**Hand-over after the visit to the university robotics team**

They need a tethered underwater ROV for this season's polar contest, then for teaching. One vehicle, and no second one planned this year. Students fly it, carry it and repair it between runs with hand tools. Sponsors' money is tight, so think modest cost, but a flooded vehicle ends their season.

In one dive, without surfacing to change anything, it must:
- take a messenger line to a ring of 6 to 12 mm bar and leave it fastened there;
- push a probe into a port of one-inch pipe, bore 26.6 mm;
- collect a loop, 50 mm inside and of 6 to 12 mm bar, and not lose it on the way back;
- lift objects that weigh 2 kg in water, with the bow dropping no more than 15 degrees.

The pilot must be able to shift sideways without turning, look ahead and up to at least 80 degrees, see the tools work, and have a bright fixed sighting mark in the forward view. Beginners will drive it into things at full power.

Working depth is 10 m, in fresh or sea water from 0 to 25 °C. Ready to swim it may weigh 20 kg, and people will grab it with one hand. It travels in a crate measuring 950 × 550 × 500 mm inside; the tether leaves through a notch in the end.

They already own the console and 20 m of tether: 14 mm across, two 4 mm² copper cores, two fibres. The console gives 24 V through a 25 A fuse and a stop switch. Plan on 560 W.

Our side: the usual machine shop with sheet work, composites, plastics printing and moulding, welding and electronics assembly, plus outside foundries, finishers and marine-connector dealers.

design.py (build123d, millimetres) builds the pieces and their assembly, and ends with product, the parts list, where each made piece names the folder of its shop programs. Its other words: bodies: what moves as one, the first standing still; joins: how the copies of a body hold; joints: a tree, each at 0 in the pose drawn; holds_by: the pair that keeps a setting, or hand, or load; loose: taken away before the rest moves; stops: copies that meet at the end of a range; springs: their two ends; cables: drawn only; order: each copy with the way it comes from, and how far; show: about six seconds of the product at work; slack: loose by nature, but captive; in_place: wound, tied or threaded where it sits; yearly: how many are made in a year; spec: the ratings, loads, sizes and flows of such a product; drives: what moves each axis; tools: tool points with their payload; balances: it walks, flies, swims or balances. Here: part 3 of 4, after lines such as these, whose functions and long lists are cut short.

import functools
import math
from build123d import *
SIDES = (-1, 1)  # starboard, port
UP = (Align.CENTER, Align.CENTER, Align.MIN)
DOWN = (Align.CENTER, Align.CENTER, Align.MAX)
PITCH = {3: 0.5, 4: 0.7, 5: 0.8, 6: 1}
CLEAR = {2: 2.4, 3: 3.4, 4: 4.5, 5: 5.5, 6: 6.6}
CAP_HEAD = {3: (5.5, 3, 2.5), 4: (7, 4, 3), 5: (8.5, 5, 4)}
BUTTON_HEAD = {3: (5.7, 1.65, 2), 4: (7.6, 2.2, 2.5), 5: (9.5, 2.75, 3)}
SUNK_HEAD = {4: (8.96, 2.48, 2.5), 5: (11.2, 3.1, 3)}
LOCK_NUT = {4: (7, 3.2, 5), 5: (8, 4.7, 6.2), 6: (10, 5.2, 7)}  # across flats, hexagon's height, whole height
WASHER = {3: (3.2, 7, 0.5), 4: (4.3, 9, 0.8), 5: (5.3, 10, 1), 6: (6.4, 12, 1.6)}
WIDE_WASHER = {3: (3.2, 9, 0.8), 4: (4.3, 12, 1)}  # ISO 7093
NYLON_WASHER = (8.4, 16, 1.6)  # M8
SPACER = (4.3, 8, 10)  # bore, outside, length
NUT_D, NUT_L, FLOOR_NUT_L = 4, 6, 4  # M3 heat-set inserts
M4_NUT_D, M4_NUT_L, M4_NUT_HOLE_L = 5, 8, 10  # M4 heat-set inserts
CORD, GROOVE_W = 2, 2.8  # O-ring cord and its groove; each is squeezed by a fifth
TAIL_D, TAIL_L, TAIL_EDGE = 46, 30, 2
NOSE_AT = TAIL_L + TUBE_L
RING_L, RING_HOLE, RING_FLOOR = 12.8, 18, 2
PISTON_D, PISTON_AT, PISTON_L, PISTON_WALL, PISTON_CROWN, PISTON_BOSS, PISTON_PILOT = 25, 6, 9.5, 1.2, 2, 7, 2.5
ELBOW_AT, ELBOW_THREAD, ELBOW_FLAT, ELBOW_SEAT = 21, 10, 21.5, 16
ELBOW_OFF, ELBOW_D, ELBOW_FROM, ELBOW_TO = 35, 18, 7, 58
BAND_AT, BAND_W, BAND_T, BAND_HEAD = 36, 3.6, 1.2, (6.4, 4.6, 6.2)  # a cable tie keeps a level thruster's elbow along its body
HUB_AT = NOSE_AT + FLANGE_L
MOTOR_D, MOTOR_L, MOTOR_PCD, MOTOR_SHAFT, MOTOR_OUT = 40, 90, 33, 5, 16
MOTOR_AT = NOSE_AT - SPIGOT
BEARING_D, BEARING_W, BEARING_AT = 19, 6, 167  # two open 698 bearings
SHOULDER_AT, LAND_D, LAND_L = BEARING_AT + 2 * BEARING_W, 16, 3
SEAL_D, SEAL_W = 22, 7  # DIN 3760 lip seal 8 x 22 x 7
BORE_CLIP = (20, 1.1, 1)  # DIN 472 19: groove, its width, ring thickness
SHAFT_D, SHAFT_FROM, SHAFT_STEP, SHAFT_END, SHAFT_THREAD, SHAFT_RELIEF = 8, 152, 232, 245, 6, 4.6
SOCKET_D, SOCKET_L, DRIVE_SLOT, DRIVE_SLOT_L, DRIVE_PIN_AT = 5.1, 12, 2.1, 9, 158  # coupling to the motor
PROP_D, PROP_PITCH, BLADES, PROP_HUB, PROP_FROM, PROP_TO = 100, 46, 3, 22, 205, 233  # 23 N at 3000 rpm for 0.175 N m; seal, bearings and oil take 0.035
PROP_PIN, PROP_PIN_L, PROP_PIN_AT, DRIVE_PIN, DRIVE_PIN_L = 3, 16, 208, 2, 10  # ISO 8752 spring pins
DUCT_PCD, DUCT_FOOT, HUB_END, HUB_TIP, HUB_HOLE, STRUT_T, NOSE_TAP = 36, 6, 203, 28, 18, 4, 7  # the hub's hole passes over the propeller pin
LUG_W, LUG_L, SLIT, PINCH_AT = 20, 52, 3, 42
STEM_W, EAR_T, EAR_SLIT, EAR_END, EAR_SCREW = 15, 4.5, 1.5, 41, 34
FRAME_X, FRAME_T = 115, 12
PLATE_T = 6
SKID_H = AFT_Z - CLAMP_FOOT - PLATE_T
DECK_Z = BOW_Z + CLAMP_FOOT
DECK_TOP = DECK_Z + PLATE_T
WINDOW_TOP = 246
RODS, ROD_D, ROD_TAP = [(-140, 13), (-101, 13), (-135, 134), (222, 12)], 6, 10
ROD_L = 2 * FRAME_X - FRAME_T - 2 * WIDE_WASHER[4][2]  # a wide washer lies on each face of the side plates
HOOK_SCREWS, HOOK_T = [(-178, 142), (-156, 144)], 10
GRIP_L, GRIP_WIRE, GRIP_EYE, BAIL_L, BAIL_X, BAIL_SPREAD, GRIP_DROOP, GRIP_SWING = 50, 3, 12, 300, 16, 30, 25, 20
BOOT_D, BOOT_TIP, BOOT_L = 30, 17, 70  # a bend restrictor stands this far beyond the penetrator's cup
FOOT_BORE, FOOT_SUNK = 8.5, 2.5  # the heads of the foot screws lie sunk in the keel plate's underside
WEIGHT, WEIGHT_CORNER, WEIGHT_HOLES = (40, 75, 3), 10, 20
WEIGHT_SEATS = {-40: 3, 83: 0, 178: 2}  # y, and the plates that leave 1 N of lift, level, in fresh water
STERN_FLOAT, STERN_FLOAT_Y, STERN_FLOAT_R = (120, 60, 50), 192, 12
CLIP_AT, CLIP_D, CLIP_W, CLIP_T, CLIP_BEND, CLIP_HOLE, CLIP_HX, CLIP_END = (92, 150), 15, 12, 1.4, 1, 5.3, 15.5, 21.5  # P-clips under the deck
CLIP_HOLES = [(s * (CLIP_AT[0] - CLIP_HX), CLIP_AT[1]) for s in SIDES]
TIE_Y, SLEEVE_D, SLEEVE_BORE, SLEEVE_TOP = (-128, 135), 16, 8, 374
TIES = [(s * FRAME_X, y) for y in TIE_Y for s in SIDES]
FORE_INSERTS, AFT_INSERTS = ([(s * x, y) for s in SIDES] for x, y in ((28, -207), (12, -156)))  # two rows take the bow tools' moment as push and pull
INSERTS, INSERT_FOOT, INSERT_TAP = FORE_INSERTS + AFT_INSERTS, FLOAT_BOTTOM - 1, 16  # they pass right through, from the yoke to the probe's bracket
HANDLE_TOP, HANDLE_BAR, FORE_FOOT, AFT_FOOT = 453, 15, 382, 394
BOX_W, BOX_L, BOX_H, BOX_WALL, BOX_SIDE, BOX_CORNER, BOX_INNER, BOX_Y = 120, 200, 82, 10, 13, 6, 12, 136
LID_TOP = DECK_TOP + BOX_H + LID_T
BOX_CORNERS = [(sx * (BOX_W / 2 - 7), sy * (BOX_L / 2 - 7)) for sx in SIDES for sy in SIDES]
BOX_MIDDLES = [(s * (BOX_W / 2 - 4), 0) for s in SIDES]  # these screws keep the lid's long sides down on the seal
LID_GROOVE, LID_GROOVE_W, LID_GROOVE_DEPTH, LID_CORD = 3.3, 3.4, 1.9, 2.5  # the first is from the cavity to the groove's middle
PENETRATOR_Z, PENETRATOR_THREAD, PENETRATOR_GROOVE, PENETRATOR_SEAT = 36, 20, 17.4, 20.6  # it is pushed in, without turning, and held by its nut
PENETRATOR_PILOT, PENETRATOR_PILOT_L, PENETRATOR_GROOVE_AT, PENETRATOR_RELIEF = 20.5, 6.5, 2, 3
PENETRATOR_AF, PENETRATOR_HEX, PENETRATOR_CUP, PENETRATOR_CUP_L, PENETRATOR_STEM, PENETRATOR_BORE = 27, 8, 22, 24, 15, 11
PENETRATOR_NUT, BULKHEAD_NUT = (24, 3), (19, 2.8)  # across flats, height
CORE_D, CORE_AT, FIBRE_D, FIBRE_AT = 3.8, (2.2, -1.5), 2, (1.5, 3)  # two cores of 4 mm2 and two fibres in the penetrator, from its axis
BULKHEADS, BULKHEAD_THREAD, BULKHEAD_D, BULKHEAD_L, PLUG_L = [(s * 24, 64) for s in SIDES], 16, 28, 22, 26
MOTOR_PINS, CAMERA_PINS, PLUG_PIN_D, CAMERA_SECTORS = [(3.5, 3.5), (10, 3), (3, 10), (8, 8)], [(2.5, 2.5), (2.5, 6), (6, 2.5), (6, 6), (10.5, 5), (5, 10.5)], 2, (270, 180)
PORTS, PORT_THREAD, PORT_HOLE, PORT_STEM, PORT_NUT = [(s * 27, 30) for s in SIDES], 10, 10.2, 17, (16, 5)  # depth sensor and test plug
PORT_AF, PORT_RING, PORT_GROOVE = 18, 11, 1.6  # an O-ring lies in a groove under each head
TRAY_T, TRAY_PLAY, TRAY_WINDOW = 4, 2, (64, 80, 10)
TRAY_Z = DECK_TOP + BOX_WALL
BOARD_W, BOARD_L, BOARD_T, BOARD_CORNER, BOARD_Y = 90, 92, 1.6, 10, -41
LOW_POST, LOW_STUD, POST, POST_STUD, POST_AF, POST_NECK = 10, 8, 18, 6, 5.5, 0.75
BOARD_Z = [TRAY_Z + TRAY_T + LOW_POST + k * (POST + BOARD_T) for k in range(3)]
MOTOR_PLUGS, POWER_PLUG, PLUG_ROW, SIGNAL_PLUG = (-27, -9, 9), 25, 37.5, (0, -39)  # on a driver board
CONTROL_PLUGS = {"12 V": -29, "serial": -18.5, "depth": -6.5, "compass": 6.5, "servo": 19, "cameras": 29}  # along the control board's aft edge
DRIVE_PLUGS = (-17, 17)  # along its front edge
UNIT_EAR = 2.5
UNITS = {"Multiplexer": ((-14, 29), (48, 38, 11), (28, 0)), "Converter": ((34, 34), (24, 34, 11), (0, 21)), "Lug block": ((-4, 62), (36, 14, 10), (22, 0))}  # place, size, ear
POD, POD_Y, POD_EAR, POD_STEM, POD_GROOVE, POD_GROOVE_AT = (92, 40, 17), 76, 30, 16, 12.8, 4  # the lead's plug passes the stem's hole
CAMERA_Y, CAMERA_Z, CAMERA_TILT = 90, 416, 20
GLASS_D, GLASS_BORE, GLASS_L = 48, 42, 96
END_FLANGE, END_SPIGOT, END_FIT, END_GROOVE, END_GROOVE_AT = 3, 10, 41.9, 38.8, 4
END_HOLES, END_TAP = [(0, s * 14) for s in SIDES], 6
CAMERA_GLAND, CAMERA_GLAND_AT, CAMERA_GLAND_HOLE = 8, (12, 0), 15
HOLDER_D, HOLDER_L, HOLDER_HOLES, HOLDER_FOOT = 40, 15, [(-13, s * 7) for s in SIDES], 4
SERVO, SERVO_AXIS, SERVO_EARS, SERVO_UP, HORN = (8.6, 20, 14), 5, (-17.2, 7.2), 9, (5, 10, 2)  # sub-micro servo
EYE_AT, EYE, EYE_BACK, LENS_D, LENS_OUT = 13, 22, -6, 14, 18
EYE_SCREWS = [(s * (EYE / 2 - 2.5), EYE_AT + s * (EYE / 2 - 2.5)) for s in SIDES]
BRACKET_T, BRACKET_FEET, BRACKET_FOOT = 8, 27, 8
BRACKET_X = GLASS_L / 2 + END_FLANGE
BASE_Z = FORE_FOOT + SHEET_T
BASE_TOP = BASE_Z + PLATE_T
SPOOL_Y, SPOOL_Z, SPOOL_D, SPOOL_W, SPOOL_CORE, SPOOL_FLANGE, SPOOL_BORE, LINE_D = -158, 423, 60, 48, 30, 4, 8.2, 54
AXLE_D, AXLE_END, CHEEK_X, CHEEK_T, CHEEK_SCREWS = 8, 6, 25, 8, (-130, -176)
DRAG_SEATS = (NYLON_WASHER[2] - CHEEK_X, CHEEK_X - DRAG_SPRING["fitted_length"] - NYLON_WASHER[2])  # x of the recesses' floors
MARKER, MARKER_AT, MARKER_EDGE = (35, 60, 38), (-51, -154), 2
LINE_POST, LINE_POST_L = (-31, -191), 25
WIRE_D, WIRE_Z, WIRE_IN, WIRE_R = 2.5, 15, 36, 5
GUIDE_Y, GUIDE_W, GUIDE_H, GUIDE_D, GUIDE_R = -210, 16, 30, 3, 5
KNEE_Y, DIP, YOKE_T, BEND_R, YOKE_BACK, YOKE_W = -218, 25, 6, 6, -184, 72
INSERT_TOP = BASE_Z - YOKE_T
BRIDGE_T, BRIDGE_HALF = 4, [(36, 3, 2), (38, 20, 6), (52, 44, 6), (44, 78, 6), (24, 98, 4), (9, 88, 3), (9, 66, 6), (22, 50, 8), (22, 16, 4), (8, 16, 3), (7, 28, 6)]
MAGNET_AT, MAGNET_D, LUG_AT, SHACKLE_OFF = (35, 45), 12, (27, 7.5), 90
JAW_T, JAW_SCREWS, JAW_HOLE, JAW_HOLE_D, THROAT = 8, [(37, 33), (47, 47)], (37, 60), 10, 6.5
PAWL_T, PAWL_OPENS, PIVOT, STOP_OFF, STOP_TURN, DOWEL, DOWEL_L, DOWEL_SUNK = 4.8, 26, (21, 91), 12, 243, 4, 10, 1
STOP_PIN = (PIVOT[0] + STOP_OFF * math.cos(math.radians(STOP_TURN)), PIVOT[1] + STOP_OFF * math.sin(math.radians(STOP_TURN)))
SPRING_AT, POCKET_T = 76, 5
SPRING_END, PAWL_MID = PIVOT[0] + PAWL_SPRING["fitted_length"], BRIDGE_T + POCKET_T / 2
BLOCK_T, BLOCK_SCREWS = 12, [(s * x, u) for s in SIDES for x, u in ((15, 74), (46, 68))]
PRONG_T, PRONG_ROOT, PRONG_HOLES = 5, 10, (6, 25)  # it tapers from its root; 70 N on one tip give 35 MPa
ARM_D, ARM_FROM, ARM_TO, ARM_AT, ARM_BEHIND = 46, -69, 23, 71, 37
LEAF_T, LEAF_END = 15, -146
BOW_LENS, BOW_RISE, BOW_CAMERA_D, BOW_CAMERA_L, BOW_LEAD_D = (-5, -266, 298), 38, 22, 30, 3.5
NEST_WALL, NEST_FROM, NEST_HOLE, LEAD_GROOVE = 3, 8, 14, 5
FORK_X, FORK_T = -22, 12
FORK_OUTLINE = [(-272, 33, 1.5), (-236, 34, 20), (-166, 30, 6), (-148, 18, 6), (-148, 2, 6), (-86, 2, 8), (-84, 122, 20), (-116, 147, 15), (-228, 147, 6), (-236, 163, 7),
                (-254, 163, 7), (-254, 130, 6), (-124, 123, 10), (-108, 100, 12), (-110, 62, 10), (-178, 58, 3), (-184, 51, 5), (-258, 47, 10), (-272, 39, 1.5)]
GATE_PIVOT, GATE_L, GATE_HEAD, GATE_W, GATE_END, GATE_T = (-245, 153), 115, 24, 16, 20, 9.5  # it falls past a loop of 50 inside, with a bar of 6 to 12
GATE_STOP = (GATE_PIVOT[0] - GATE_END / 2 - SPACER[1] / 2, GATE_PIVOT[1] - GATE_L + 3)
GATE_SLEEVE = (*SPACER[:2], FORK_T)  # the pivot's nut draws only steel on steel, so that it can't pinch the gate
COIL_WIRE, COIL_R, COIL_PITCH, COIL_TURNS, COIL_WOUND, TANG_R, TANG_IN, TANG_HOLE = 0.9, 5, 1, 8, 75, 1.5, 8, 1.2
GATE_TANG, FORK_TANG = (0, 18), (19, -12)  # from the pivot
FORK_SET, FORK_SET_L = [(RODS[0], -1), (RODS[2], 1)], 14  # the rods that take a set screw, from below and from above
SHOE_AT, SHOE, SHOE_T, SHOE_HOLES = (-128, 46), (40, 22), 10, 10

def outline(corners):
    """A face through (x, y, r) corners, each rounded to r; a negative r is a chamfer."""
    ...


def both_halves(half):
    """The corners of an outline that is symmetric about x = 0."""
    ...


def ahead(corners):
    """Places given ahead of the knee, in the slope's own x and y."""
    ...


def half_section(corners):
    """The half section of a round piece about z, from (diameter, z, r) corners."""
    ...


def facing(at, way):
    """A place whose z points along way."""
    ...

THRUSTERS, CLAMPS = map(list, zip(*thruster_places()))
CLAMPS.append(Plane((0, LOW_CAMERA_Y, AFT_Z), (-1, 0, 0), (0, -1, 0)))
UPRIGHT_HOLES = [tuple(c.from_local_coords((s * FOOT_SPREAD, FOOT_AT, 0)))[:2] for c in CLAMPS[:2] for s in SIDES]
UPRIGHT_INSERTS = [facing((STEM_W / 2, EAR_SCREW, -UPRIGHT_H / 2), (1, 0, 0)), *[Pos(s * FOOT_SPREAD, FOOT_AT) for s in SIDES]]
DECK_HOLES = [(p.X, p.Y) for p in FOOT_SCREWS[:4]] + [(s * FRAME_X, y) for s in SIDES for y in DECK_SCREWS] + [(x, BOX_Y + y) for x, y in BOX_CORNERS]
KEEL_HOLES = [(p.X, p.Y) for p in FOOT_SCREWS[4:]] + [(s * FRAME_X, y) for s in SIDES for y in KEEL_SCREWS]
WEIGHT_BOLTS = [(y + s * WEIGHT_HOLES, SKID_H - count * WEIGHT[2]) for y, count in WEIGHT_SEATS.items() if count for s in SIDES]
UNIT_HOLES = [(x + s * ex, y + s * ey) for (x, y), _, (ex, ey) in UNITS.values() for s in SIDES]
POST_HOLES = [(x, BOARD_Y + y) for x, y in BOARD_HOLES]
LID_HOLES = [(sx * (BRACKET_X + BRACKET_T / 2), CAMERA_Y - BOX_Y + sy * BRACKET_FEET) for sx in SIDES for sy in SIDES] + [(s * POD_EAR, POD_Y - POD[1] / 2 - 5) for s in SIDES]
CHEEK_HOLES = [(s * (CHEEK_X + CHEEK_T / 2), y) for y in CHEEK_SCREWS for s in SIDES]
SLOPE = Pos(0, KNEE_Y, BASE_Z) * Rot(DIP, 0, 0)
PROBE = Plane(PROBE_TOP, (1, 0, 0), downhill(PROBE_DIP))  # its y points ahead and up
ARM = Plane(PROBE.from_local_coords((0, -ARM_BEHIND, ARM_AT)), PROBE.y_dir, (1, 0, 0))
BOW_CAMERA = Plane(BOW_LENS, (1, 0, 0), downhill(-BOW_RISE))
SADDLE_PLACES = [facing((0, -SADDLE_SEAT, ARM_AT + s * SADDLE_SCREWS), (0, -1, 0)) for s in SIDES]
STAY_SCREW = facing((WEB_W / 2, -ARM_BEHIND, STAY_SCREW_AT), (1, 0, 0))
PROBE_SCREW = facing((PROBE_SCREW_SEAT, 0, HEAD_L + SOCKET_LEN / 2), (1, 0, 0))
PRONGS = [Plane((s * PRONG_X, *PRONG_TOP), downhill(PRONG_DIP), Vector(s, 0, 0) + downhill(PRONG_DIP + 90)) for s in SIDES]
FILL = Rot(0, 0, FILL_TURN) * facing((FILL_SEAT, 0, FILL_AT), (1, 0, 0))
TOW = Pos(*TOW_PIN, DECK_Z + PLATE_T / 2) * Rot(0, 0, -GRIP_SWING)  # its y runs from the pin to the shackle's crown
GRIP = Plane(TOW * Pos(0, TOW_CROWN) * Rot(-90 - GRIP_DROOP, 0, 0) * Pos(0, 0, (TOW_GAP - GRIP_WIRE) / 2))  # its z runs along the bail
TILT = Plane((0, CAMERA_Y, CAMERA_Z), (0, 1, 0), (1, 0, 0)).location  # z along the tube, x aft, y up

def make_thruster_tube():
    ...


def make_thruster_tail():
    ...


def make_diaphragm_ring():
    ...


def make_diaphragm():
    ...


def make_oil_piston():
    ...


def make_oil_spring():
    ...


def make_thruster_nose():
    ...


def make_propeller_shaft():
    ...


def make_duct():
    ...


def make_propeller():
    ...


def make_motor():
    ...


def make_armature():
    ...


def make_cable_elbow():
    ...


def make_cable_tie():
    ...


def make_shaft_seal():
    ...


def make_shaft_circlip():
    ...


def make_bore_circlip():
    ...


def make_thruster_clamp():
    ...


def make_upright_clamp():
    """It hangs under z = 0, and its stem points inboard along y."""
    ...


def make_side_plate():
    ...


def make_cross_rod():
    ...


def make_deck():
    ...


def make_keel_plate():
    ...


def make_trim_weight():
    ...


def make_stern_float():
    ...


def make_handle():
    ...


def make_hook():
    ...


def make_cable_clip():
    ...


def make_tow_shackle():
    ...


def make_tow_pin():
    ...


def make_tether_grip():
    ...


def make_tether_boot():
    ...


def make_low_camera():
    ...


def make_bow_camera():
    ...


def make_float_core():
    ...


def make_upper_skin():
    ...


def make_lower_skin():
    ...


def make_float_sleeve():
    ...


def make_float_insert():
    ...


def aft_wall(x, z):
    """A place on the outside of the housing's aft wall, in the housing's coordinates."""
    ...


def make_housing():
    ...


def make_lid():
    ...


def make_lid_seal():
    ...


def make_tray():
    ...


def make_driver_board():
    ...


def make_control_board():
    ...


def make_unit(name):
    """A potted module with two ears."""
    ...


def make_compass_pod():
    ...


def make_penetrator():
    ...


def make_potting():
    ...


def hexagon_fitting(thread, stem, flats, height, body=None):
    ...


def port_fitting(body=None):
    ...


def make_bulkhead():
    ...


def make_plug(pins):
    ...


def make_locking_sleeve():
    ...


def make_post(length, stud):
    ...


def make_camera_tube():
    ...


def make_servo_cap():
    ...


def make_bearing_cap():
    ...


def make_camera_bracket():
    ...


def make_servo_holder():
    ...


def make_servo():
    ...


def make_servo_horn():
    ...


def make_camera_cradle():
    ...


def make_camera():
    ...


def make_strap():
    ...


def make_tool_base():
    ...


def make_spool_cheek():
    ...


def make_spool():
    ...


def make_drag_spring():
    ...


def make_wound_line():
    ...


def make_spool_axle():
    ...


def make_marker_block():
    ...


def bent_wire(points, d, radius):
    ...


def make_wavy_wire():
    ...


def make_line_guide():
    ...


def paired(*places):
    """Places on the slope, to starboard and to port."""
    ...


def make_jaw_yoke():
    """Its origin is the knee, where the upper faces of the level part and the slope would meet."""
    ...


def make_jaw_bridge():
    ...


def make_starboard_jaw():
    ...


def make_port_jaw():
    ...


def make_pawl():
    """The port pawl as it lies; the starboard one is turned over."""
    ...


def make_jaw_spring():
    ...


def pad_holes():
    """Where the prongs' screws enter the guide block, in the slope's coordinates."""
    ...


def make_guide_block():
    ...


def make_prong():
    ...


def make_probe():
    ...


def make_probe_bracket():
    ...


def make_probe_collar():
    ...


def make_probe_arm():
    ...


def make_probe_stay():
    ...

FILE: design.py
def make_fork():
    with BuildPart() as fork:
        with BuildSketch():
            add(outline(FORK_OUTLINE))
            for places, d in ((RODS[:3], ROD_D + 0.1), ([GATE_STOP, *shoe_holes()], 4), ([GATE_PIVOT], GATE_SLEEVE[1] + 0.1), ([Vector(GATE_PIVOT) + FORK_TANG], TANG_HOLE)):
                with Locations(*places):
                    Circle(d / 2, mode=Mode.SUBTRACT)
        extrude(amount=FORK_T)
        with Locations(*[facing((*rod, FORK_T / 2), (0, way, 0)) for rod, way in FORK_SET]):  # set screws on the rods
            Cylinder(2, FORK_SET_L, align=UP, mode=Mode.SUBTRACT)
    return fork.part


def shoe_holes():
    return [(SHOE_AT[0] + s * SHOE_HOLES, SHOE_AT[1]) for s in SIDES]


def make_fork_shoe():
    with BuildPart() as shoe:  # stops a captured loop short of the rods
        with BuildSketch():
            RectangleRounded(*SHOE, 8)
            with Locations(*[(s * SHOE_HOLES, 0) for s in SIDES]):
                Circle(CLEAR[4] / 2, mode=Mode.SUBTRACT)
        extrude(amount=SHOE_T)
    return shoe.part


def make_gate():
    end, waist = GATE_END / 2, GATE_W / 2
    with BuildPart() as gate:
        with BuildSketch():
            add(outline(both_halves([(end, GATE_HEAD, 8), (end, -13, 8), (waist, -23, 10), (waist, 29 - GATE_L, 10), (end, 19 - GATE_L, 8), (end, -GATE_L, 2)])))
            Circle(SPACER[1] / 2 + 0.15, mode=Mode.SUBTRACT)
            with Locations(GATE_TANG):
                Circle(TANG_HOLE / 2, mode=Mode.SUBTRACT)
        extrude(amount=GATE_T)
    return gate.part


def gate_spring_path():
    """The corners of the gate's leg and of the fork's leg, each from its tip to the coil, and the coil's angle. The coil is left-handed, and begins at z = 0."""
    def tangent(tang, way):
        return math.degrees(math.atan2(tang[1], tang[0]) + way * math.acos(COIL_R / math.hypot(*tang)))

    start, end = tangent(GATE_TANG, -1), tangent(FORK_TANG, 1)
    wrap = start - end + 360 * COIL_TURNS
    top, fork = COIL_PITCH * wrap / 360, -WIDE_WASHER[4][2] - COIL_PITCH
    gate = fork - FORK_T - WIDE_WASHER[4][2]
    legs = [[Vector(*tang, face - TANG_IN), Vector(*tang, z), Vector(COIL_R, 0, z).rotate(Axis.Z, angle)] for tang, face, z, angle in ((GATE_TANG, gate, 0, start), (FORK_TANG, fork, top, end))]
    return *legs, wrap


def make_gate_spring():
    first, last, _ = gate_spring_path()
    with BuildPart() as spring:
        with Locations((0, 0, -COIL_WIRE / 2)):
            add(ring(2 * COIL_R - COIL_WIRE, 2 * COIL_R + COIL_WIRE, last[-1].Z + COIL_WIRE))
        for leg in (first, last):
            add(bent_wire(leg, COIL_WIRE - 0.02, TANG_R))
    return spring.part


# ---------------------------------------------------------------- standard parts
def screw(m, length, heads):
    d, k, socket = heads[m]
    head = [(m, -k), (d, 0)] if heads is SUNK_HEAD else [(m, 0), (d, 0), (d, 0.3 * k), (0.75 * d, 0.8 * k), (0.45 * d, k)] if heads is BUTTON_HEAD else [(m, 0), (d, 0), (d, k, -0.1 * k)]
    top = head[-1][1]
    with BuildPart() as part:
        revolve(half_section([(0, -length), (m, -length, -0.6 * PITCH[m]), *head, (0, top)]), Axis.Z)
        with BuildSketch(Plane.XY.offset(top)):
            RegularPolygon(socket / 2, 6, major_radius=False)
        extrude(amount=-0.55 * k, mode=Mode.SUBTRACT)
    return part.part


def tapping_screw():
    with BuildPart() as part:
        revolve(half_section([(0, -6.5), (0.4, -6.5), (2.2, -4.7), (2.2, 0), (4.2, 0), (4.2, 1), (2.8, 1.8), (0, 1.8)]), Axis.Z)
        with Locations((0, 0, 1.8)), PolarLocations(0, 2, 0, 180):
            Box(2, 0.5, 1, align=DOWN, mode=Mode.SUBTRACT)
    return part.part


def lock_nut(m):
    flats, hexagon, height = LOCK_NUT[m]
    with BuildPart() as nut:
        with BuildSketch():
            RegularPolygon(flats / 2, 6, major_radius=False)
        extrude(amount=hexagon)
        with Locations((0, 0, hexagon)):
            Cone(0.47 * flats, 0.4 * flats, height - hexagon, align=UP)
        Hole(m / 2)
    return nut.part


def thin_nut(m, flats, height):
    with BuildPart() as nut:
        with BuildSketch():
            RegularPolygon(flats / 2, 6, major_radius=False)
        extrude(amount=height)
        revolve(half_section([(m, 0), (flats, 0), (1.2 * flats, 0.25 * height), (1.2 * flats, 0.75 * height), (flats, height), (m, height)]), Axis.Z, mode=Mode.INTERSECT)
    return nut.part


def ring(bore, outside, height, align=UP):
    with BuildPart() as part:
        Cylinder(outside / 2, height, align=align)
        Hole(bore / 2)
    return part.part


def pin(d, length, align=UP):
    with BuildPart() as part:
        Cylinder(d / 2, length, align=align)
        chamfer(part.edges().filter_by(GeomType.CIRCLE), 0.1 * d)
    return part.part


def magnet(d, height):
    with BuildPart() as part:
        Cylinder(d / 2, height, align=UP)
        chamfer(part.edges().filter_by(GeomType.CIRCLE), 0.2)
    return part.part


def spring_pin(d, length):
    with BuildPart() as part:
        Cylinder(d / 2, length, align=UP)
        chamfer(part.edges().filter_by(GeomType.CIRCLE), 0.1 * d)
        Hole(0.3 * d)
        Box(0.12 * d, d, length, align=(Align.CENTER, Align.MAX, Align.MIN), mode=Mode.SUBTRACT)
    return part.part


def o_ring(bore):
    with BuildPart() as part:
        Torus((bore + CORD) / 2, CORD / 2)
    return part.part


FLIP = Rot(180, 0, 0)
ON_BOX = Pos(0, BOX_Y, DECK_TOP)
INBOARD = Pos(0, 0, -BOX_WALL) * FLIP
ON_TRAY = Pos(0, BOX_Y, TRAY_Z + TRAY_T)
TILTED = TILT * Rot(0, 0, -CAMERA_TILT)
ON_SERVO = Pos(0, 0, END_SPIGOT + HOLDER_L - GLASS_L / 2)
CAP_PLACES = [TILT * Pos(0, 0, -GLASS_L / 2) * FLIP, TILT * Pos(0, 0, GLASS_L / 2)]
JAW_BOLTS = [SLOPE * Pos(x, y, BRIDGE_T + JAW_T) for x, y in paired(*JAW_SCREWS)]
SOCKETS = [ON_BOX * aft_wall(*p) * Rot(0, 0, turn) for p, turn in zip(BULKHEADS, CAMERA_SECTORS)]
BLOCK_BOLTS = [SLOPE * Pos(x, y) for x, y in ahead(BLOCK_SCREWS)]
GATE_IN, COIL_IN = FORK_X - WIDE_WASHER[4][2], FORK_X + FORK_T + WIDE_WASHER[4][2]  # where the spacers on each side of the fork begin
GATE_OUT, COIL_OUT = GATE_IN - SPACER[2], COIL_IN + SPACER[2]

GATE_X = (GATE_IN + GATE_OUT - GATE_T) / 2
ON_COIL = Plane((COIL_IN + COIL_PITCH, *GATE_PIVOT), (0, 1, 0), (1, 0, 0)).location
TIE_HEADS, TIE_FEET = (BASE_Z, BASE_Z, AFT_FOOT, AFT_FOOT), (DECK_Z, DECK_Z, WINDOW_TOP, WINDOW_TOP)


def across(x, y=0, z=0):
    """The place of a plate that stands fore and aft, with its starboard face at x."""
    return Plane((x, y, z), (0, 1, 0), (1, 0, 0)).location


def outward(side, x, y, z):
    """The place of a screw whose head faces that side."""
    return facing((x, y, z), (side, 0, 0))


def on_thrusters(part, *places):
    return [t.location * place * part for t in THRUSTERS for place in places or [Location()]]


def at(part, places):
    return [place * part for place in places]


if __name__ == "__main__":
    assembly = Compound(children=[
        *at(make_side_plate(), [across(s * FRAME_X - FRAME_T / 2) for s in SIDES]),  # Side plate
        *at(make_cross_rod(), [across(-ROD_L / 2, y, z) for y, z in RODS]),  # Cross rod
        *at(ring(*WIDE_WASHER[4]), [outward(s, s * x, y, z) for s in SIDES for x in (ROD_L / 2, FRAME_X + FRAME_T / 2) for y, z in RODS]),  # Rod washer
        *at(screw(4, 22, BUTTON_HEAD), [outward(s, s * (FRAME_X + FRAME_T / 2 + WIDE_WASHER[4][2]), y, z) for s in SIDES for y, z in RODS]),  # Rod screw
        Location((0, 0, DECK_Z)) * make_deck(),  # Deck-1
        *at(screw(4, 18, BUTTON_HEAD), [Pos(x, y, DECK_TOP) for x, y in DECK_HOLES[:10]]),  # Deck screw
        Location((0, 0, SKID_H)) * make_keel_plate(),  # Keel plate-1
        *at(screw(4, 16, BUTTON_HEAD), [Pos(x, y, SKID_H + FOOT_SUNK) * FLIP for x, y in KEEL_HOLES[:6]]),  # Foot screw
        *at(screw(4, 18, BUTTON_HEAD), [Pos(x, y, SKID_H + PLATE_T) for x, y in KEEL_HOLES[6:]]),  # Keel screw
        *at(make_cable_clip(), [Pos(s * CLIP_AT[0], CLIP_AT[1], DECK_Z) * Rot(180, 0, 90 + s * 90) for s in SIDES]),  # Cable clip
        *at(screw(5, 16, BUTTON_HEAD), [Pos(x, y, DECK_TOP) for x, y in CLIP_HOLES]),  # Clip screw
        *at(lock_nut(5), [Pos(x, y, DECK_Z - 2 * CLIP_T - 0.2) * FLIP * Rot(0, 0, 30) for x, y in CLIP_HOLES]),  # Clip nut
        *at(make_trim_weight(), [Pos(0, y, SKID_H - k * WEIGHT[2]) for y, count in WEIGHT_SEATS.items() for k in range(1, count + 1)]),  # Trim weight
        *at(screw(5, 35, BUTTON_HEAD), [Pos(0, y, z) * FLIP for y, z in WEIGHT_BOLTS]),  # Weight screw
        *at(ring(*WASHER[5]), [Pos(0, y, SKID_H + PLATE_T) for y, _ in WEIGHT_BOLTS]),  # Weight washer
        *at(lock_nut(5), [Pos(0, y, SKID_H + PLATE_T + WASHER[5][2]) for y, _ in WEIGHT_BOLTS]),  # Weight nut
        Location((0, STERN_FLOAT_Y, DECK_Z - STERN_FLOAT[2])) * make_stern_float(),  # Stern float-1
        *at(make_upright_clamp(), [c.location for c in CLAMPS[:2]]),  # Upright clamp
        *at(ring(4, M4_NUT_D, M4_NUT_L, DOWN), [c.location * p for c in CLAMPS[:2] for p in UPRIGHT_INSERTS]),  # Clamp insert
        *at(screw(4, 14, BUTTON_HEAD), [c.location * UPRIGHT_INSERTS[0] * Pos(0, 0, -STEM_W) * FLIP for c in CLAMPS[:2]] + [Pos(x, y, DECK_TOP) for x, y in UPRIGHT_HOLES]),  # Clamp screw
        *at(make_thruster_clamp(), [c.location for c in CLAMPS[2:]]),  # Thruster clamp
        *at(screw(4, 20, CAP_HEAD), [c.location * facing((-LUG_W / 2, -PINCH_AT, 0), (-1, 0, 0)) for c in CLAMPS[2:]]),  # Pinch screw
        CLAMPS[6].location * make_low_camera(),  # Low camera-1
        *on_thrusters(make_thruster_tube()),  # Thruster tube
        *on_thrusters(make_thruster_tail()),  # Thruster tail
        *on_thrusters(make_diaphragm()),  # Diaphragm
        *on_thrusters(make_oil_piston(), Pos(0, 0, PISTON_AT)),  # Oil piston
        *on_thrusters(make_oil_spring(), Pos(0, 0, RING_FLOOR)),  # Oil spring
        *on_thrusters(make_diaphragm_ring()),  # Diaphragm ring
        *on_thrusters(make_cable_elbow()),  # Cable elbow
        *at(make_cable_tie(), [t.location * Pos(0, 0, BAND_AT) for t in THRUSTERS[2:]]),  # Cable tie
        *on_thrusters(make_thruster_nose()),  # Thruster nose
        *on_thrusters(screw(3, 6, BUTTON_HEAD), FILL),  # Fill screw
        *on_thrusters(o_ring(41), Pos(0, 0, TAIL_L + GROOVE_W / 2), Pos(0, 0, NOSE_AT - GROOVE_W / 2)),  # Thruster O-ring
        *on_thrusters(make_motor()),  # Motor
        *on_thrusters(make_armature()),  # Armature
        *on_thrusters(screw(3, 25, CAP_HEAD), *[Pos(0, 0, HUB_AT) * p for p in PolarLocations(MOTOR_PCD / 2, 4)]),  # Motor screw
        *on_thrusters(spring_pin(DRIVE_PIN, DRIVE_PIN_L), facing((-DRIVE_PIN_L / 2, 0, DRIVE_PIN_AT), (1, 0, 0))),  # Motor pin
        *on_thrusters(make_propeller_shaft()),  # Propeller shaft
        *on_thrusters(ring(SHAFT_D, 11.5, BEARING_W), Pos(0, 0, BEARING_AT), Pos(0, 0, BEARING_AT + BEARING_W)),  # Bearing inner ring
        *on_thrusters(ring(11.6, BEARING_D, BEARING_W), Pos(0, 0, BEARING_AT), Pos(0, 0, BEARING_AT + BEARING_W)),  # Bearing outer ring
        *on_thrusters(make_shaft_circlip(), Pos(0, 0, SHOULDER_AT)),  # Shaft circlip
        *on_thrusters(make_bore_circlip(), Pos(0, 0, BEARING_AT - BORE_CLIP[2])),  # Bore circlip
        *on_thrusters(make_shaft_seal(), Pos(0, 0, SHOULDER_AT + LAND_L + SEAL_W) * FLIP),  # Shaft seal
        *on_thrusters(make_duct()),  # Duct
        *on_thrusters(screw(3, 12, CAP_HEAD), *[Pos(0, 0, HUB_AT + DUCT_FOOT) * p for p in PolarLocations(DUCT_PCD / 2, 4, 45)]),  # Duct screw
        *on_thrusters(spring_pin(PROP_PIN, PROP_PIN_L), facing((-PROP_PIN_L / 2, 0, PROP_PIN_AT), (1, 0, 0))),  # Propeller pin
        *on_thrusters(make_propeller()),  # Propeller
        *on_thrusters(ring(*WASHER[6]), Pos(0, 0, PROP_TO)),  # Propeller washer
        *on_thrusters(lock_nut(6), Pos(0, 0, PROP_TO + WASHER[6][2])),  # Propeller nut
        Location() * make_float_core(),  # Float core-1
        Location() * make_upper_skin(),  # Upper skin-1
        Location() * make_lower_skin(),  # Lower skin-1
        *at(make_float_sleeve(), [Pos(x, y, DECK_TOP) for x, y in TIES]),  # Float sleeve
        *at(make_float_insert(), [Pos(x, y, INSERT_TOP) for x, y in INSERTS]),  # Float insert
        *at(make_handle(), [across(s * FRAME_X - FRAME_T / 2) for s in SIDES]),  # Handle
        *at(pin(5, 135, DOWN), [Pos(x, y, BASE_Z + 9) for x, y in TIES[:2]]),  # Fore tie rod
        *at(pin(5, 170, DOWN), [Pos(x, y, AFT_FOOT + 11) for x, y in TIES[2:]]),  # Aft tie rod
        *at(ring(*WASHER[5]), [Pos(x, y, z) for (x, y), z in zip(TIES, TIE_HEADS)] + [Pos(x, y, z) * FLIP for (x, y), z in zip(TIES, TIE_FEET)]),  # Tie washer
        *at(lock_nut(5), [Pos(x, y, z + 1) for (x, y), z in zip(TIES, TIE_HEADS)] + [Pos(x, y, z - 1) * FLIP for (x, y), z in zip(TIES, TIE_FEET)]),  # Tie nut
        TOW * Rot(0, 180, 0) * make_tow_shackle(),  # Tow shackle-1
        TOW * Rot(0, 180, 0) * make_tow_pin(),  # Tow pin-1
        GRIP.location * make_tether_grip(),  # Tether grip-1
        ON_BOX * make_housing(),  # Housing-1
        *at(screw(4, 18, BUTTON_HEAD), [Pos(x, y, DECK_Z) * FLIP for x, y in DECK_HOLES[10:]]),  # Housing screw
        ON_BOX * Pos(0, 0, BOX_H - LID_GROOVE_DEPTH / 2) * make_lid_seal(),  # Lid seal-1
        ON_BOX * Pos(0, 0, BOX_H) * make_lid(),  # Lid-1
        *at(ring(4, M4_NUT_D, M4_NUT_L, DOWN), [ON_BOX * Pos(x, y, BOX_H) for x, y in BOX_CORNERS]),  # Lid insert
        *at(ring(3, NUT_D, NUT_L, DOWN), [ON_BOX * Pos(x, y, BOX_H) for x, y in BOX_MIDDLES]),  # Middle insert
        *at(ring(*WASHER[4]), [Pos(x, BOX_Y + y, LID_TOP) for x, y in BOX_CORNERS]),  # Lid washer
        *at(ring(*WASHER[3]), [Pos(x, BOX_Y + y, LID_TOP) for x, y in BOX_MIDDLES]),  # Middle washer
        *at(screw(4, 20, BUTTON_HEAD), [Pos(x, BOX_Y + y, LID_TOP + WASHER[4][2]) for x, y in BOX_CORNERS]),  # Lid screw
        *at(screw(3, 18, BUTTON_HEAD), [Pos(x, BOX_Y + y, LID_TOP + WASHER[3][2]) for x, y in BOX_MIDDLES]),  # Middle screw
        Location((0, BOX_Y + POD_Y, LID_TOP)) * make_compass_pod(),  # Compass pod-1
        Location((0, BOX_Y + POD_Y, LID_TOP - POD_GROOVE_AT - GROOVE_W / 2)) * o_ring(12.5),  # Pod O-ring-1
        *at(screw(3, 10, BUTTON_HEAD), [Pos(x, BOX_Y + y, LID_TOP + 4) for x, y in LID_HOLES[4:]]),  # Pod screw
        ON_BOX * aft_wall(0, PENETRATOR_Z) * make_penetrator(),  # Penetrator-1
        ON_BOX * aft_wall(0, PENETRATOR_Z) * make_potting(),  # Potting-1
        ON_BOX * aft_wall(0, PENETRATOR_Z) * make_tether_boot(),  # Tether boot-1
        ON_BOX * aft_wall(0, PENETRATOR_Z) * Pos(0, 0, -PENETRATOR_GROOVE_AT - GROOVE_W / 2) * o_ring(17),  # Penetrator O-ring-1
        *at(make_bulkhead(), SOCKETS),  # Bulkhead connector
        ON_BOX * aft_wall(0, PENETRATOR_Z) * INBOARD * thin_nut(PENETRATOR_THREAD, *PENETRATOR_NUT),  # Penetrator nut-1
        *at(thin_nut(BULKHEAD_THREAD, *BULKHEAD_NUT), [ON_BOX * aft_wall(*p) * INBOARD for p in BULKHEADS]),  # Bulkhead nut
        *at(make_plug(MOTOR_PINS), [p * Pos(0, 0, BULKHEAD_L) * Rot(0, 0, turn) for p in SOCKETS for turn in (90, 180, 270)]),  # Plug
        *at(make_plug(CAMERA_PINS), [p * Pos(0, 0, BULKHEAD_L) for p in SOCKETS]),  # Camera plug
        *at(make_locking_sleeve(), SOCKETS),  # Locking sleeve
        ON_BOX * aft_wall(*PORTS[0]) * port_fitting((12, 10)),  # Depth sensor-1
        ON_BOX * aft_wall(*PORTS[1]) * port_fitting(),  # Test plug-1
        *at(o_ring(PORT_RING), [ON_BOX * aft_wall(*p) * Pos(0, 0, PORT_GROOVE / 2) for p in PORTS]),  # Port O-ring
        *at(thin_nut(PORT_THREAD, *PORT_NUT), [ON_BOX * aft_wall(*p) * INBOARD * Rot(0, 0, 30) for p in PORTS]),  # Port nut
        *at(ring(3, NUT_D, FLOOR_NUT_L, DOWN), [ON_BOX * Pos(x, y, BOX_WALL) for x, y in POST_HOLES]),  # Floor insert
        Location((0, BOX_Y, TRAY_Z)) * make_tray(),  # Tray-1
        *at(make_post(LOW_POST, LOW_STUD), [ON_TRAY * Pos(x, y) for x, y in POST_HOLES]),  # Low post
        *at(make_post(POST, POST_STUD), [Pos(x, BOX_Y + y, z + BOARD_T) for z in BOARD_Z[:2] for x, y in POST_HOLES]),  # Post
        *at(make_driver_board(), [Pos(0, BOX_Y + BOARD_Y, z) for z in BOARD_Z[:2]]),  # Driver board
        Location((0, BOX_Y + BOARD_Y, BOARD_Z[2])) * make_control_board(),  # Control board-1
        *at(screw(3, 6, BUTTON_HEAD), [Pos(x, BOX_Y + y, BOARD_Z[2] + BOARD_T) for x, y in POST_HOLES]),  # Board screw
        ON_TRAY * Pos(*UNITS["Multiplexer"][0]) * make_unit("Multiplexer"),  # Multiplexer-1
        ON_TRAY * Pos(*UNITS["Converter"][0]) * make_unit("Converter"),  # Converter-1
        ON_TRAY * Pos(*UNITS["Lug block"][0]) * make_unit("Lug block"),  # Lug block-1
        *at(screw(3, 6, BUTTON_HEAD), [ON_TRAY * Pos(x, y, UNIT_EAR) for x, y in UNIT_HOLES]),  # Unit screw
        TILT * make_camera_tube(),  # Camera tube-1
        CAP_PLACES[0] * make_servo_cap(),  # Servo cap-1
        CAP_PLACES[1] * make_bearing_cap(),  # Bearing cap-1
        *at(o_ring(38), [c * Pos(0, 0, -END_GROOVE_AT - GROOVE_W / 2) for c in CAP_PLACES]),  # Camera O-ring
        CAP_PLACES[0] * Pos(*CAMERA_GLAND_AT, END_FLANGE) * hexagon_fitting(CAMERA_GLAND, 9, 11, 5, (10, 10)),  # Camera gland-1
        *at(make_camera_bracket(), [TILT * Pos(0, 0, z) for z in (-BRACKET_X - BRACKET_T, BRACKET_X)]),  # Camera bracket
        *at(screw(3, 12, BUTTON_HEAD), [c * Pos(x, y, END_FLANGE + BRACKET_T) for c in CAP_PLACES for x, y in END_HOLES]),  # Cap screw
        *at(screw(3, 14, CAP_HEAD), [Pos(x, BOX_Y + y, LID_TOP + BRACKET_FOOT) for x, y in LID_HOLES[:4]]),  # Bracket screw
        TILT * ON_SERVO * Pos(0, 0, -HOLDER_L) * make_servo_holder(),  # Servo holder-1
        *at(screw(3, 8, CAP_HEAD), [TILT * ON_SERVO * Pos(x, y, HOLDER_FOOT - HOLDER_L) for x, y in HOLDER_HOLES]),  # Holder screw
        TILT * ON_SERVO * make_servo(),  # Servo-1
        TILTED * ON_SERVO * make_servo_horn(),  # Servo horn-1
        *at(tapping_screw(), [TILT * ON_SERVO * Pos(0, y, 1.5) for y in SERVO_EARS] + [TILTED * facing((EYE_BACK + 1.6, y, z), (1, 0, 0)) for y, z in EYE_SCREWS]),  # Small screw
        TILTED * make_camera_cradle(),  # Camera cradle-1
        TILTED * make_camera(),  # Camera-1
        Location((0, TIE_Y[0], FORE_FOOT)) * make_strap(),  # Strap-1
        Location((0, 0, BASE_Z)) * make_tool_base(),  # Tool base-1
        *at(screw(5, 25, BUTTON_HEAD), [Pos(x, y, BASE_TOP) for x, y in FORE_INSERTS]),  # Base screw
        *at(screw(5, 20, SUNK_HEAD), [Pos(x, y, BASE_Z) for x, y in AFT_INSERTS]),  # Yoke screw
        Location((*LINE_POST, BASE_TOP)) * ring(*SPACER[:2], LINE_POST_L),  # Line post-1
        Location((*LINE_POST, BASE_TOP + LINE_POST_L)) * screw(4, 35, BUTTON_HEAD),  # Post screw-1
        *at(make_spool_cheek(), [across(x, SPOOL_Y, SPOOL_Z) for x in (-CHEEK_X - CHEEK_T, CHEEK_X)]),  # Spool cheek
        *at(screw(4, 18, BUTTON_HEAD), [Pos(x, y, z) * FLIP for (x, y), z in zip(CHEEK_HOLES, (FORE_FOOT, FORE_FOOT, BASE_Z, BASE_Z))]),  # Cheek screw
        across(0, SPOOL_Y, SPOOL_Z) * make_spool_axle(),  # Spool axle-1
        across(0, SPOOL_Y, SPOOL_Z) * make_spool(),  # Spool-1
        *at(ring(*NYLON_WASHER), [across(x, SPOOL_Y, SPOOL_Z) for x in (-CHEEK_X, DRAG_SEATS[1])]),  # Drag washer
        across(DRAG_SEATS[1] + NYLON_WASHER[2], SPOOL_Y, SPOOL_Z) * make_drag_spring(),  # Drag spring-1
        across(0, SPOOL_Y, SPOOL_Z) * make_wound_line(),  # Wound line-1
        Location((*MARKER_AT, BASE_TOP)) * make_marker_block(),  # Marker block-1
        Location((MARKER_AT[0], MARKER_AT[1] + MARKER[1] / 2 - WIRE_IN, BASE_TOP + WIRE_Z)) * make_wavy_wire(),  # Wavy wire-1
        Location((0, GUIDE_Y, BASE_TOP)) * make_line_guide(),  # Line guide-1
        Location((0, KNEE_Y, BASE_Z)) * make_jaw_yoke(),  # Jaw yoke-1
        *at(magnet(MAGNET_D, YOKE_T), [SLOPE * Pos(x, y, -YOKE_T) for x, y in paired(MAGNET_AT)]),  # Magnet
        *at(screw(4, 6, CAP_HEAD), [SLOPE * Pos(p) for p in paired(LUG_AT)]),  # Lug screw
        SLOPE * make_jaw_bridge(),  # Jaw bridge-1
        SLOPE * Pos(0, 0, BRIDGE_T) * make_starboard_jaw(),  # Starboard jaw-1
        SLOPE * Pos(0, 0, BRIDGE_T) * make_port_jaw(),  # Port jaw-1
        *at(make_pawl(), [SLOPE * Pos(0, 0, PAWL_MID) * Rot(0, turn, 0) for turn in (180, 0)]),  # Pawl
        *at(pin(DOWEL, DOWEL_L), [SLOPE * Pos(x, y, DOWEL_SUNK) for x, y in paired(PIVOT, STOP_PIN)]),  # Pawl pin
        *at(ring(*WIDE_WASHER[3]), JAW_BOLTS),  # Jaw washer
        *at(screw(3, 12, BUTTON_HEAD), [p * Pos(0, 0, WIDE_WASHER[3][2]) for p in JAW_BOLTS]),  # Jaw screw
        *at(make_jaw_spring(), [SLOPE * facing((s * PIVOT[0], -SPRING_AT, PAWL_MID), (s, 0, 0)) for s in SIDES]),  # Jaw spring
        SLOPE * make_guide_block(),  # Guide block-1
        *at(ring(4, M4_NUT_D, M4_NUT_L, DOWN), [SLOPE * p for p in pad_holes()]),  # Block insert
        *at(screw(4, 25, SUNK_HEAD), BLOCK_BOLTS),  # Block screw
        *at(ring(*WASHER[4]), [p * Pos(0, 0, -YOKE_T - BLOCK_T) * FLIP for p in BLOCK_BOLTS]),  # Block washer
        *at(lock_nut(4), [p * Pos(0, 0, -YOKE_T - BLOCK_T - WASHER[4][2]) * FLIP for p in BLOCK_BOLTS]),  # Block nut
        *at(make_prong(), [p.location for p in PRONGS]),  # Prong
        *at(screw(4, 18, BUTTON_HEAD), [SLOPE * p * Pos(0, 0, PRONG_ROOT) for p in pad_holes()]),  # Prong screw
        Location() * make_probe_bracket(),  # Probe bracket-1
        *at(ring(*WASHER[5]), [Pos(x, y, INSERT_FOOT - LEAF_T) * FLIP for x, y in INSERTS]),  # Leaf washer
        *at(screw(5, 30, BUTTON_HEAD), [Pos(x, y, INSERT_FOOT - LEAF_T - WASHER[5][2]) * FLIP for x, y in INSERTS]),  # Leaf screw
        BOW_CAMERA.location * make_bow_camera(),  # Bow camera-1
        PROBE.location * Pos(0, -ARM_BEHIND) * make_probe_stay(),  # Probe stay-1
        PROBE.location * STAY_SCREW * screw(4, 20, BUTTON_HEAD),  # Stay screw-1
        ARM.location * make_probe_arm(),  # Probe arm-1
        PROBE.location * make_probe_collar(),  # Probe collar-1
        *at(screw(5, 35, CAP_HEAD), [PROBE.location * p for p in SADDLE_PLACES]),  # Saddle screw
        PROBE.location * make_probe(),  # Probe-1
        PROBE.location * PROBE_SCREW * screw(5, 45, BUTTON_HEAD),  # Probe screw-1
        across(-FRAME_X - FRAME_T / 2 - HOOK_T) * make_hook(),  # Hook-1
        *at(screw(5, 20, BUTTON_HEAD), [outward(-1, -FRAME_X - FRAME_T / 2 - HOOK_T, y, z) for y, z in HOOK_SCREWS]),  # Hook screw
        across(FORK_X) * make_fork(),  # Fork-1
        *at(pin(4, 8, DOWN), [facing((FORK_X + FORK_T / 2, y, z + way * (ROD_D / 2 + 8)), (0, 0, way)) for (y, z), way in FORK_SET]),  # Fork set screw
        across(FORK_X - SHOE_T, *SHOE_AT) * make_fork_shoe(),  # Fork shoe-1
        *at(screw(4, 20, BUTTON_HEAD), [outward(-1, FORK_X - SHOE_T, y, z) for y, z in shoe_holes()]),  # Shoe screw
        across(GATE_X, *GATE_PIVOT) * make_gate(),  # Gate-1
        *at(ring(*SPACER), [across(GATE_OUT, *GATE_PIVOT), across(GATE_OUT, *GATE_STOP), across(COIL_IN, *GATE_PIVOT)]),  # Gate spacer
        across(FORK_X, *GATE_PIVOT) * ring(*GATE_SLEEVE),  # Gate sleeve-1
        ON_COIL * make_gate_spring(),  # Gate spring-1
        *at(ring(*WIDE_WASHER[4]), [across(x, *GATE_PIVOT) for x in (GATE_OUT - WIDE_WASHER[4][2], GATE_IN, FORK_X + FORK_T, COIL_OUT)] + [across(GATE_IN, *GATE_STOP)]),  # Gate washer
        outward(-1, GATE_OUT - WIDE_WASHER[4][2], *GATE_PIVOT) * screw(4, 45, BUTTON_HEAD),  # Gate pivot-1
        outward(1, COIL_OUT + WIDE_WASHER[4][2], *GATE_PIVOT) * lock_nut(4),  # Gate nut-1
        outward(-1, GATE_OUT, *GATE_STOP) * screw(4, 22, BUTTON_HEAD),  # Stop screw-1
    ])


def copies(name, count, start=1):
    return [f"{name}-{k}" for k in range(start, start + count)]


def of(k, name, each=1):
    """Thruster k's copies of a piece."""
    return copies(name, each, k * each + 1)


def made(name, material, finish, **more):
    return {name: {"folder": name.lower().replace(" ", "_"), "material": material, "finish": finish, **more}}


def bought(name, sold_as, finish="stainless steel", **more):
    return {name: {"bought": sold_as, "finish": finish, **more}}


def thread(male, d, pitch, start, end):
    return {"male": male, "d": d, "pitch": pitch, "from": list(start), "to": list(end)}


def axial(male, d, pitch, start, end):
    return thread(male, d, pitch, (0, 0, start), (0, 0, end))


def put(names, way, travel, **more):
    return {"put": names if isinstance(names, list) else [names], "from": list(way), "travel": travel, **more}


def one_by_one(names, way, travel):
    return [put(name, way, travel) for name in names]


def group(name, first, *steps):
    return {"group": name, "steps": [{"put": first if isinstance(first, list) else [first]}, *steps]}


def cable(d, finish, *points):
    """A cable through points on the frame; a point may name its body first."""
    bodies, places = zip(*[(body, Vector(at)) for body, at in (p if len(tuple(p)) == 2 else ("frame", p) for p in points)])
    runs = [b - a for a, b in zip(places, places[1:])]
    ways = [runs[0], *(a / a.length**2 + b / b.length**2 for a, b in zip(runs, runs[1:])), runs[-1]]
    return {"d": d, "finish": finish, "through": [[body, list(at), list(way.normalized())] for body, at, way in zip(bodies, places, ways)]}


def on_slope(x, u, w=0):
    return (SLOPE * Pos(x, -u, w)).position


ABOVE, BELOW, PORT, STARBOARD, AFT, FORE = (0, 0, 1), (0, 0, -1), (1, 0, 0), (-1, 0, 0), (0, 1, 0), (0, -1, 0)
NORMAL = Plane(SLOPE).z_dir
PROPELLERS = [f"{side} {place} propeller" for place in ("upright", "bow", "aft") for side in ("starboard", "port")]
PAWLS = ["starboard pawl", "port pawl"]
MOTOR_NAME = "brushed DC motor 40 x 90 with open end shields, 24 V 90 W, 3000 rpm, 0.22 N m"
SERVO_NAME = "hobby servo sub-micro 8 g, metal gears, 5 V, 0.18 N m"
ALU, SHEET, STAINLESS = "aluminium 6061-T6", "aluminium 5052-H32", "stainless steel 316"
FROSTED_PC, CLEAR_PC = ("PC", "#c0c1b4 translucent plastic"), ("PC", "#8a8b7e clear")
YELLOW = "#e3cb00 paint"

def thruster_steps(k):
    t, clamp = THRUSTERS[k], CLAMPS[k]
    nose, tail = t.z_dir, -t.z_dir
    held, pinch = (f"@upright clamp {k + 1}", f"Clamp screw-{k + 1}") if k < 2 else (f"Thruster clamp-{k - 1}", f"Pinch screw-{k - 1}")
    inner, outer, rings = (of(k, name, 2) for name in ("Bearing inner ring", "Bearing outer ring", "Thruster O-ring"))
    return [
        group(f"shaft {k + 1}", of(k, "Propeller shaft"), put([inner[0], outer[0]], nose, 82), put([inner[1], outer[1]], nose, 76), put(of(k, "Shaft circlip"), nose, 70)),
        group(f"motor {k + 1}", of(k, "Motor") + of(k, "Armature"), put(of(k, "Motor pin"), t.x_dir, 12)),
        group(f"tail {k + 1}", of(k, "Thruster tail"), put(rings[0], nose, 15)),
        group(f"thruster {k + 1}", of(k, "Thruster nose"), put(f"@shaft {k + 1}", tail, 100), put(of(k, "Bore circlip"), tail, 25), put(of(k, "Shaft seal"), nose, 70),
              put(of(k, "Propeller pin"), t.x_dir, 18), put(rings[1], tail, 15), put(f"@motor {k + 1}", tail, 22), put(of(k, "Motor screw", 4), nose, 30), put(of(k, "Thruster tube"), tail, 115),
              put(held, tail, 125), put(pinch, -clamp.x_dir, 25), put(f"@tail {k + 1}", tail, 35), put(of(k, "Cable elbow"), t.x_dir, 12),
              *[put(of(k, name), tail, 18) for name in ("Diaphragm", "Oil piston", "Oil spring", "Diaphragm ring")], put(of(k, "Fill screw"), Plane(t.location * FILL).z_dir, 12),
              put(of(k, "Duct"), nose, 85), put(of(k, "Duct screw", 4), nose, 40), put(of(k, "Propeller"), nose, 48), put(of(k, "Propeller washer"), nose, 16), put(of(k, "Propeller nut"), nose, 15))]


def motor_lead(side):
    """A lead inside a thruster. Once tail and elbow are screwed home, the elbow's lead and the motor's are plugged together outside the open tail, and coiled in it."""
    turns = [Vector(9, 0, 28 + 2 * k).rotate(Axis.Z, 60 * k + 90 - 90 * side) for k in range(8)]
    start = [(ELBOW_FLAT - 7, side * 2, ELBOW_AT), (11, side * 2.5, ELBOW_AT + 0.5)] + ([(5, -9, 23), (-5, -9, 25)] if side < 0 else [(2, 7, 22), (-7, 4, 23), (-6, -6, 24), (4, -8, 26)])
    return [*start, *turns, (0, side * 8, 47), (0, side * 8, MOTOR_AT - MOTOR_L - 5)]


def tether_bight():
    """The tether from its potting, through its boot and a slack curve, to the grip's far end."""
    cup = Vector(0, STERN + PENETRATOR_HEX + PENETRATOR_CUP_L, DECK_TOP + PENETRATOR_Z)
    tip, mesh = cup + (0, BOOT_L, 0), [GRIP.from_local_coords((0, 0, BAIL_L + along)) for along in (0, GRIP_L / 2, GRIP_L, GRIP_L + 10)]
    slack = Edge.make_bezier(tip, tip + (0, 110, 0), mesh[0] - GRIP.z_dir * 80, mesh[0])
    return [cup + (0, y, 0) for y in (2 - PENETRATOR_CUP_L, 0, BOOT_L - 10)] + [slack @ (k / 10) for k in range(10)] + [("tow", p) for p in mesh]


def thruster_leads(side):
    """The three leads of one side: from their plugs round the stern, through the clip under the deck, to the elbows."""
    (x, z), plug_y, (clip_x, clip_y), clip_z = (BULKHEADS[1][0], DECK_TOP + BULKHEADS[1][1]), STERN + BULKHEAD_L + PLUG_L, CLIP_AT, DECK_Z - CLIP_T - CLIP_D / 2
    runs = [((1, 1), (1, 1), [(46, 306, 344), (74, 310, 332), (96, 296, 296), (112, 258, 262), (100, 200, 259)], [(98, 118, 254), (100, 72, 240), (104, 26, 222)]),
            ((1, -1), (-1, 1), [(41, 302, 328), (62, 306, 310), (80, 284, 276), (88, 236, 260)], [(88, 100, 254), (88, 30, 216), (88, -24, 184), (104, -52, 178), (130, -54, 180)]),
            ((-1, -1), (1, -1), [(22, 310, 328), (40, 324, 304), (66, 304, 264), (88, 246, 248), (94, 200, 252)], [(97, 112, 240), (99, 82, 186), (97, 66, 132), (112, 54, 98)])]
    for k, ((px, pz), (cx, cz), stern, inboard) in enumerate(runs):
        elbow, in_clip = THRUSTERS[2 * k + (side > 0)], (clip_x + cx * LEAD_D / 2, clip_z + cz * LEAD_D / 2)
        plug = [(x + px * SECTOR, plug_y + out, z + pz * SECTOR) for out in (0, 3)]
        path = plug + stern + [(in_clip[0], clip_y + s * CLIP_W, in_clip[1]) for s in (1, 0, -1)] + inboard
        yield cable(LEAD_D, BLACK, *[(side * a, b, c) for a, b, c in path], *[elbow.from_local_coords((ELBOW_OFF, 0, ELBOW_TO + out)) for out in (8, 0)])


def camera_plug(side, dx=0, dz=0):
    """The two first points of a camera's lead."""
    x, z = BULKHEADS[side > 0]
    return [(x - side * SECTOR + dx, STERN + BULKHEAD_L + PLUG_L + out, DECK_TOP + z + SECTOR + dz) for out in (0, 5)]


def bow_camera_lead():
    """From the port camera plug, between deck and float, and through the bracket's groove."""
    on_deck = [(x, y, DECK_TOP + BOW_LEAD_D / 2 + 0.1) for x, y in ((65, 215), (65, 190), (65, 110), (65, 56), (62, 33), (52, 8), (22, -52), (4, -105))]
    in_groove = [(x, y, INSERT_FOOT - LEAD_GROOVE / 2) for x, y in ((0, LEAF_END), (-2, -185), (-4.3, -226))]
    return cable(BOW_LEAD_D, BLACK, *camera_plug(1, 2.5, -2.5), (25, 305, 340), (37, 319, 328), (50, 312, 301), (59, 280, 282), (64, 245, 276.5), *on_deck, *in_groove,
                 *[BOW_CAMERA.from_local_coords((0, 0, -BOW_CAMERA_L - out)) for out in (3, 0)])


def in_housing(d, finish, *points):
    """A wire through points that are given from the middle of the tray's upper face."""
    return cable(d, finish, *[(ON_TRAY * Pos(p)).position for p in points])


def terminal(level, x):
    """The two last points of a wire into the terminal at x on the aft edge of a board."""
    z = BOARD_Z[level] + BOARD_T - TRAY_Z - TRAY_T + 4
    return [(x, BOARD_Y + BOARD_L / 2 + out, z) for out in (6, -5)]


def bulkhead_pole(side, dx, dz):
    """The two first points of a wire from the inner end of a bulkhead connector."""
    x, z = BULKHEADS[side > 0]
    return [(x + dx, BOX_L / 2 - BOX_WALL - out, z - BOX_WALL - TRAY_T + dz) for out in (4, 9)]


def housing_wires():
    for side, finish, stud in zip(SIDES, (BLACK, RED), (-13, 5)):
        core, fibre = ([(side * x, BOX_L / 2 + out, PENETRATOR_Z - BOX_WALL - TRAY_T + z) for out in (PENETRATOR_HEX + 2, -4, -PENETRATOR_STEM - 1)] for x, z in (CORE_AT, FIBRE_AT))
        yield in_housing(CORE_D, finish, *core, ((stud + side * 2) / 2, 76, 19), (stud, 64, 17))
        yield in_housing(FIBRE_D, ORANGE, *fibre, (side * 1.5 - 4, 62, 28), (side * 4 - 12, 36, 22), (side * 5 - 14, 28, 11))
        yield in_housing(1.5, finish, (stud + 1, 63.7, 16), (stud + 12, 70, 17), (side * 4 + 28, 60, 19), (side * 4 + 33, 49, 17), (side * 4 + 34, 46, 11))  # to the converter
        for level in (0, 1):
            yield in_housing(CORE_D, finish, (stud + 1, 60.3, 17 + 4 * level), (stud + 14, 42, 17 + 10 * level), *terminal(level, POWER_PLUG + side * 3.6))
    for level, side in enumerate(SIDES):
        for x, (dx, dz) in zip(MOTOR_PLUGS, ((-4, 0), (0, -4), (4, 0))):
            yield in_housing(3.5, BLACK, *bulkhead_pole(side, dx, dz), ((x + side * BULKHEADS[1][0] + dx) / 2, 46, 35 + 9 * level), *terminal(level, x))  # twin lead of a motor
        yield in_housing(2, GREY, *bulkhead_pole(side, -1.5, 4), (side * 17 - 15, 50, 30), (side * 17 - 15, 42, 11))  # video
        x, top, low = DRIVE_PLUGS[level], BOARD_Z[2] - TRAY_Z + 7, BOARD_Z[level] - TRAY_Z + 7
        along_wall = [(x * (1 - k), -88.7, top - 6 + k * (low - top + 12)) for k in (0, 0.2, 0.8, 1)]
        yield in_housing(1, GREY, (x, -83.5, top), (x, -87.2, top - 1.5), *along_wall, (0, -87.2, low + 1.5), (0, -83.5, low))  # ribbon
    yield in_housing(2, RED, (22, 40, 6), (10, 40, 6))  # 12 V to the multiplexer
    yield in_housing(2, GREY, *bulkhead_pole(1, 1.5, 6.5), (20, 62, 55), (-2, 50, 48), (-13, 44, 28), (-14, 42, 11))  # the bow camera's video
    yield in_housing(2, RED, *bulkhead_pole(1, 1.5, 4), (27, 62, 53), (29, 36, 56), *terminal(2, CONTROL_PLUGS["cameras"]))  # switched 12 V to the low and the bow camera
    yield in_housing(2, RED, (34, 22, 11), (33, 25, 26), (14, 30, 52), (-18, 24, 59), *terminal(2, CONTROL_PLUGS["12 V"]))
    yield in_housing(2, GREY, (-30, 22, 11), (-30, 26, 30), (-20, 24, 52), *terminal(2, CONTROL_PLUGS["serial"]))
    yield in_housing(2, GREY, (-28, 83, 16), (-28, 76, 18), (-20, 52, 50), *terminal(2, CONTROL_PLUGS["depth"]))
    yield in_housing(2, GREY, (0, POD_Y, 68), (1, POD_Y - 5, 61), (10, 62, 61), (26, 66, 62), (38, 56, 62), (34, 42, 62), (18, 34, 61), *terminal(2, CONTROL_PLUGS["compass"]))  # with slack to lift the lid
    yield in_housing(2, RED, *bulkhead_pole(-1, 1.5, 4), (4, 48, 64), *terminal(2, CONTROL_PLUGS["servo"]))


def in_tube(x, y, z):
    return (TILT * Pos(x, y, z)).position


def on_cradle(x, y, z):
    return "camera", (TILTED * Pos(x, y, z)).position


BLACK, RED, GREY, ORANGE = "black rubber", "red plastic", "grey plastic", "orange plastic"
LEAD_D, SECTOR, STERN = 6, 5.5, BOX_Y + BOX_L / 2
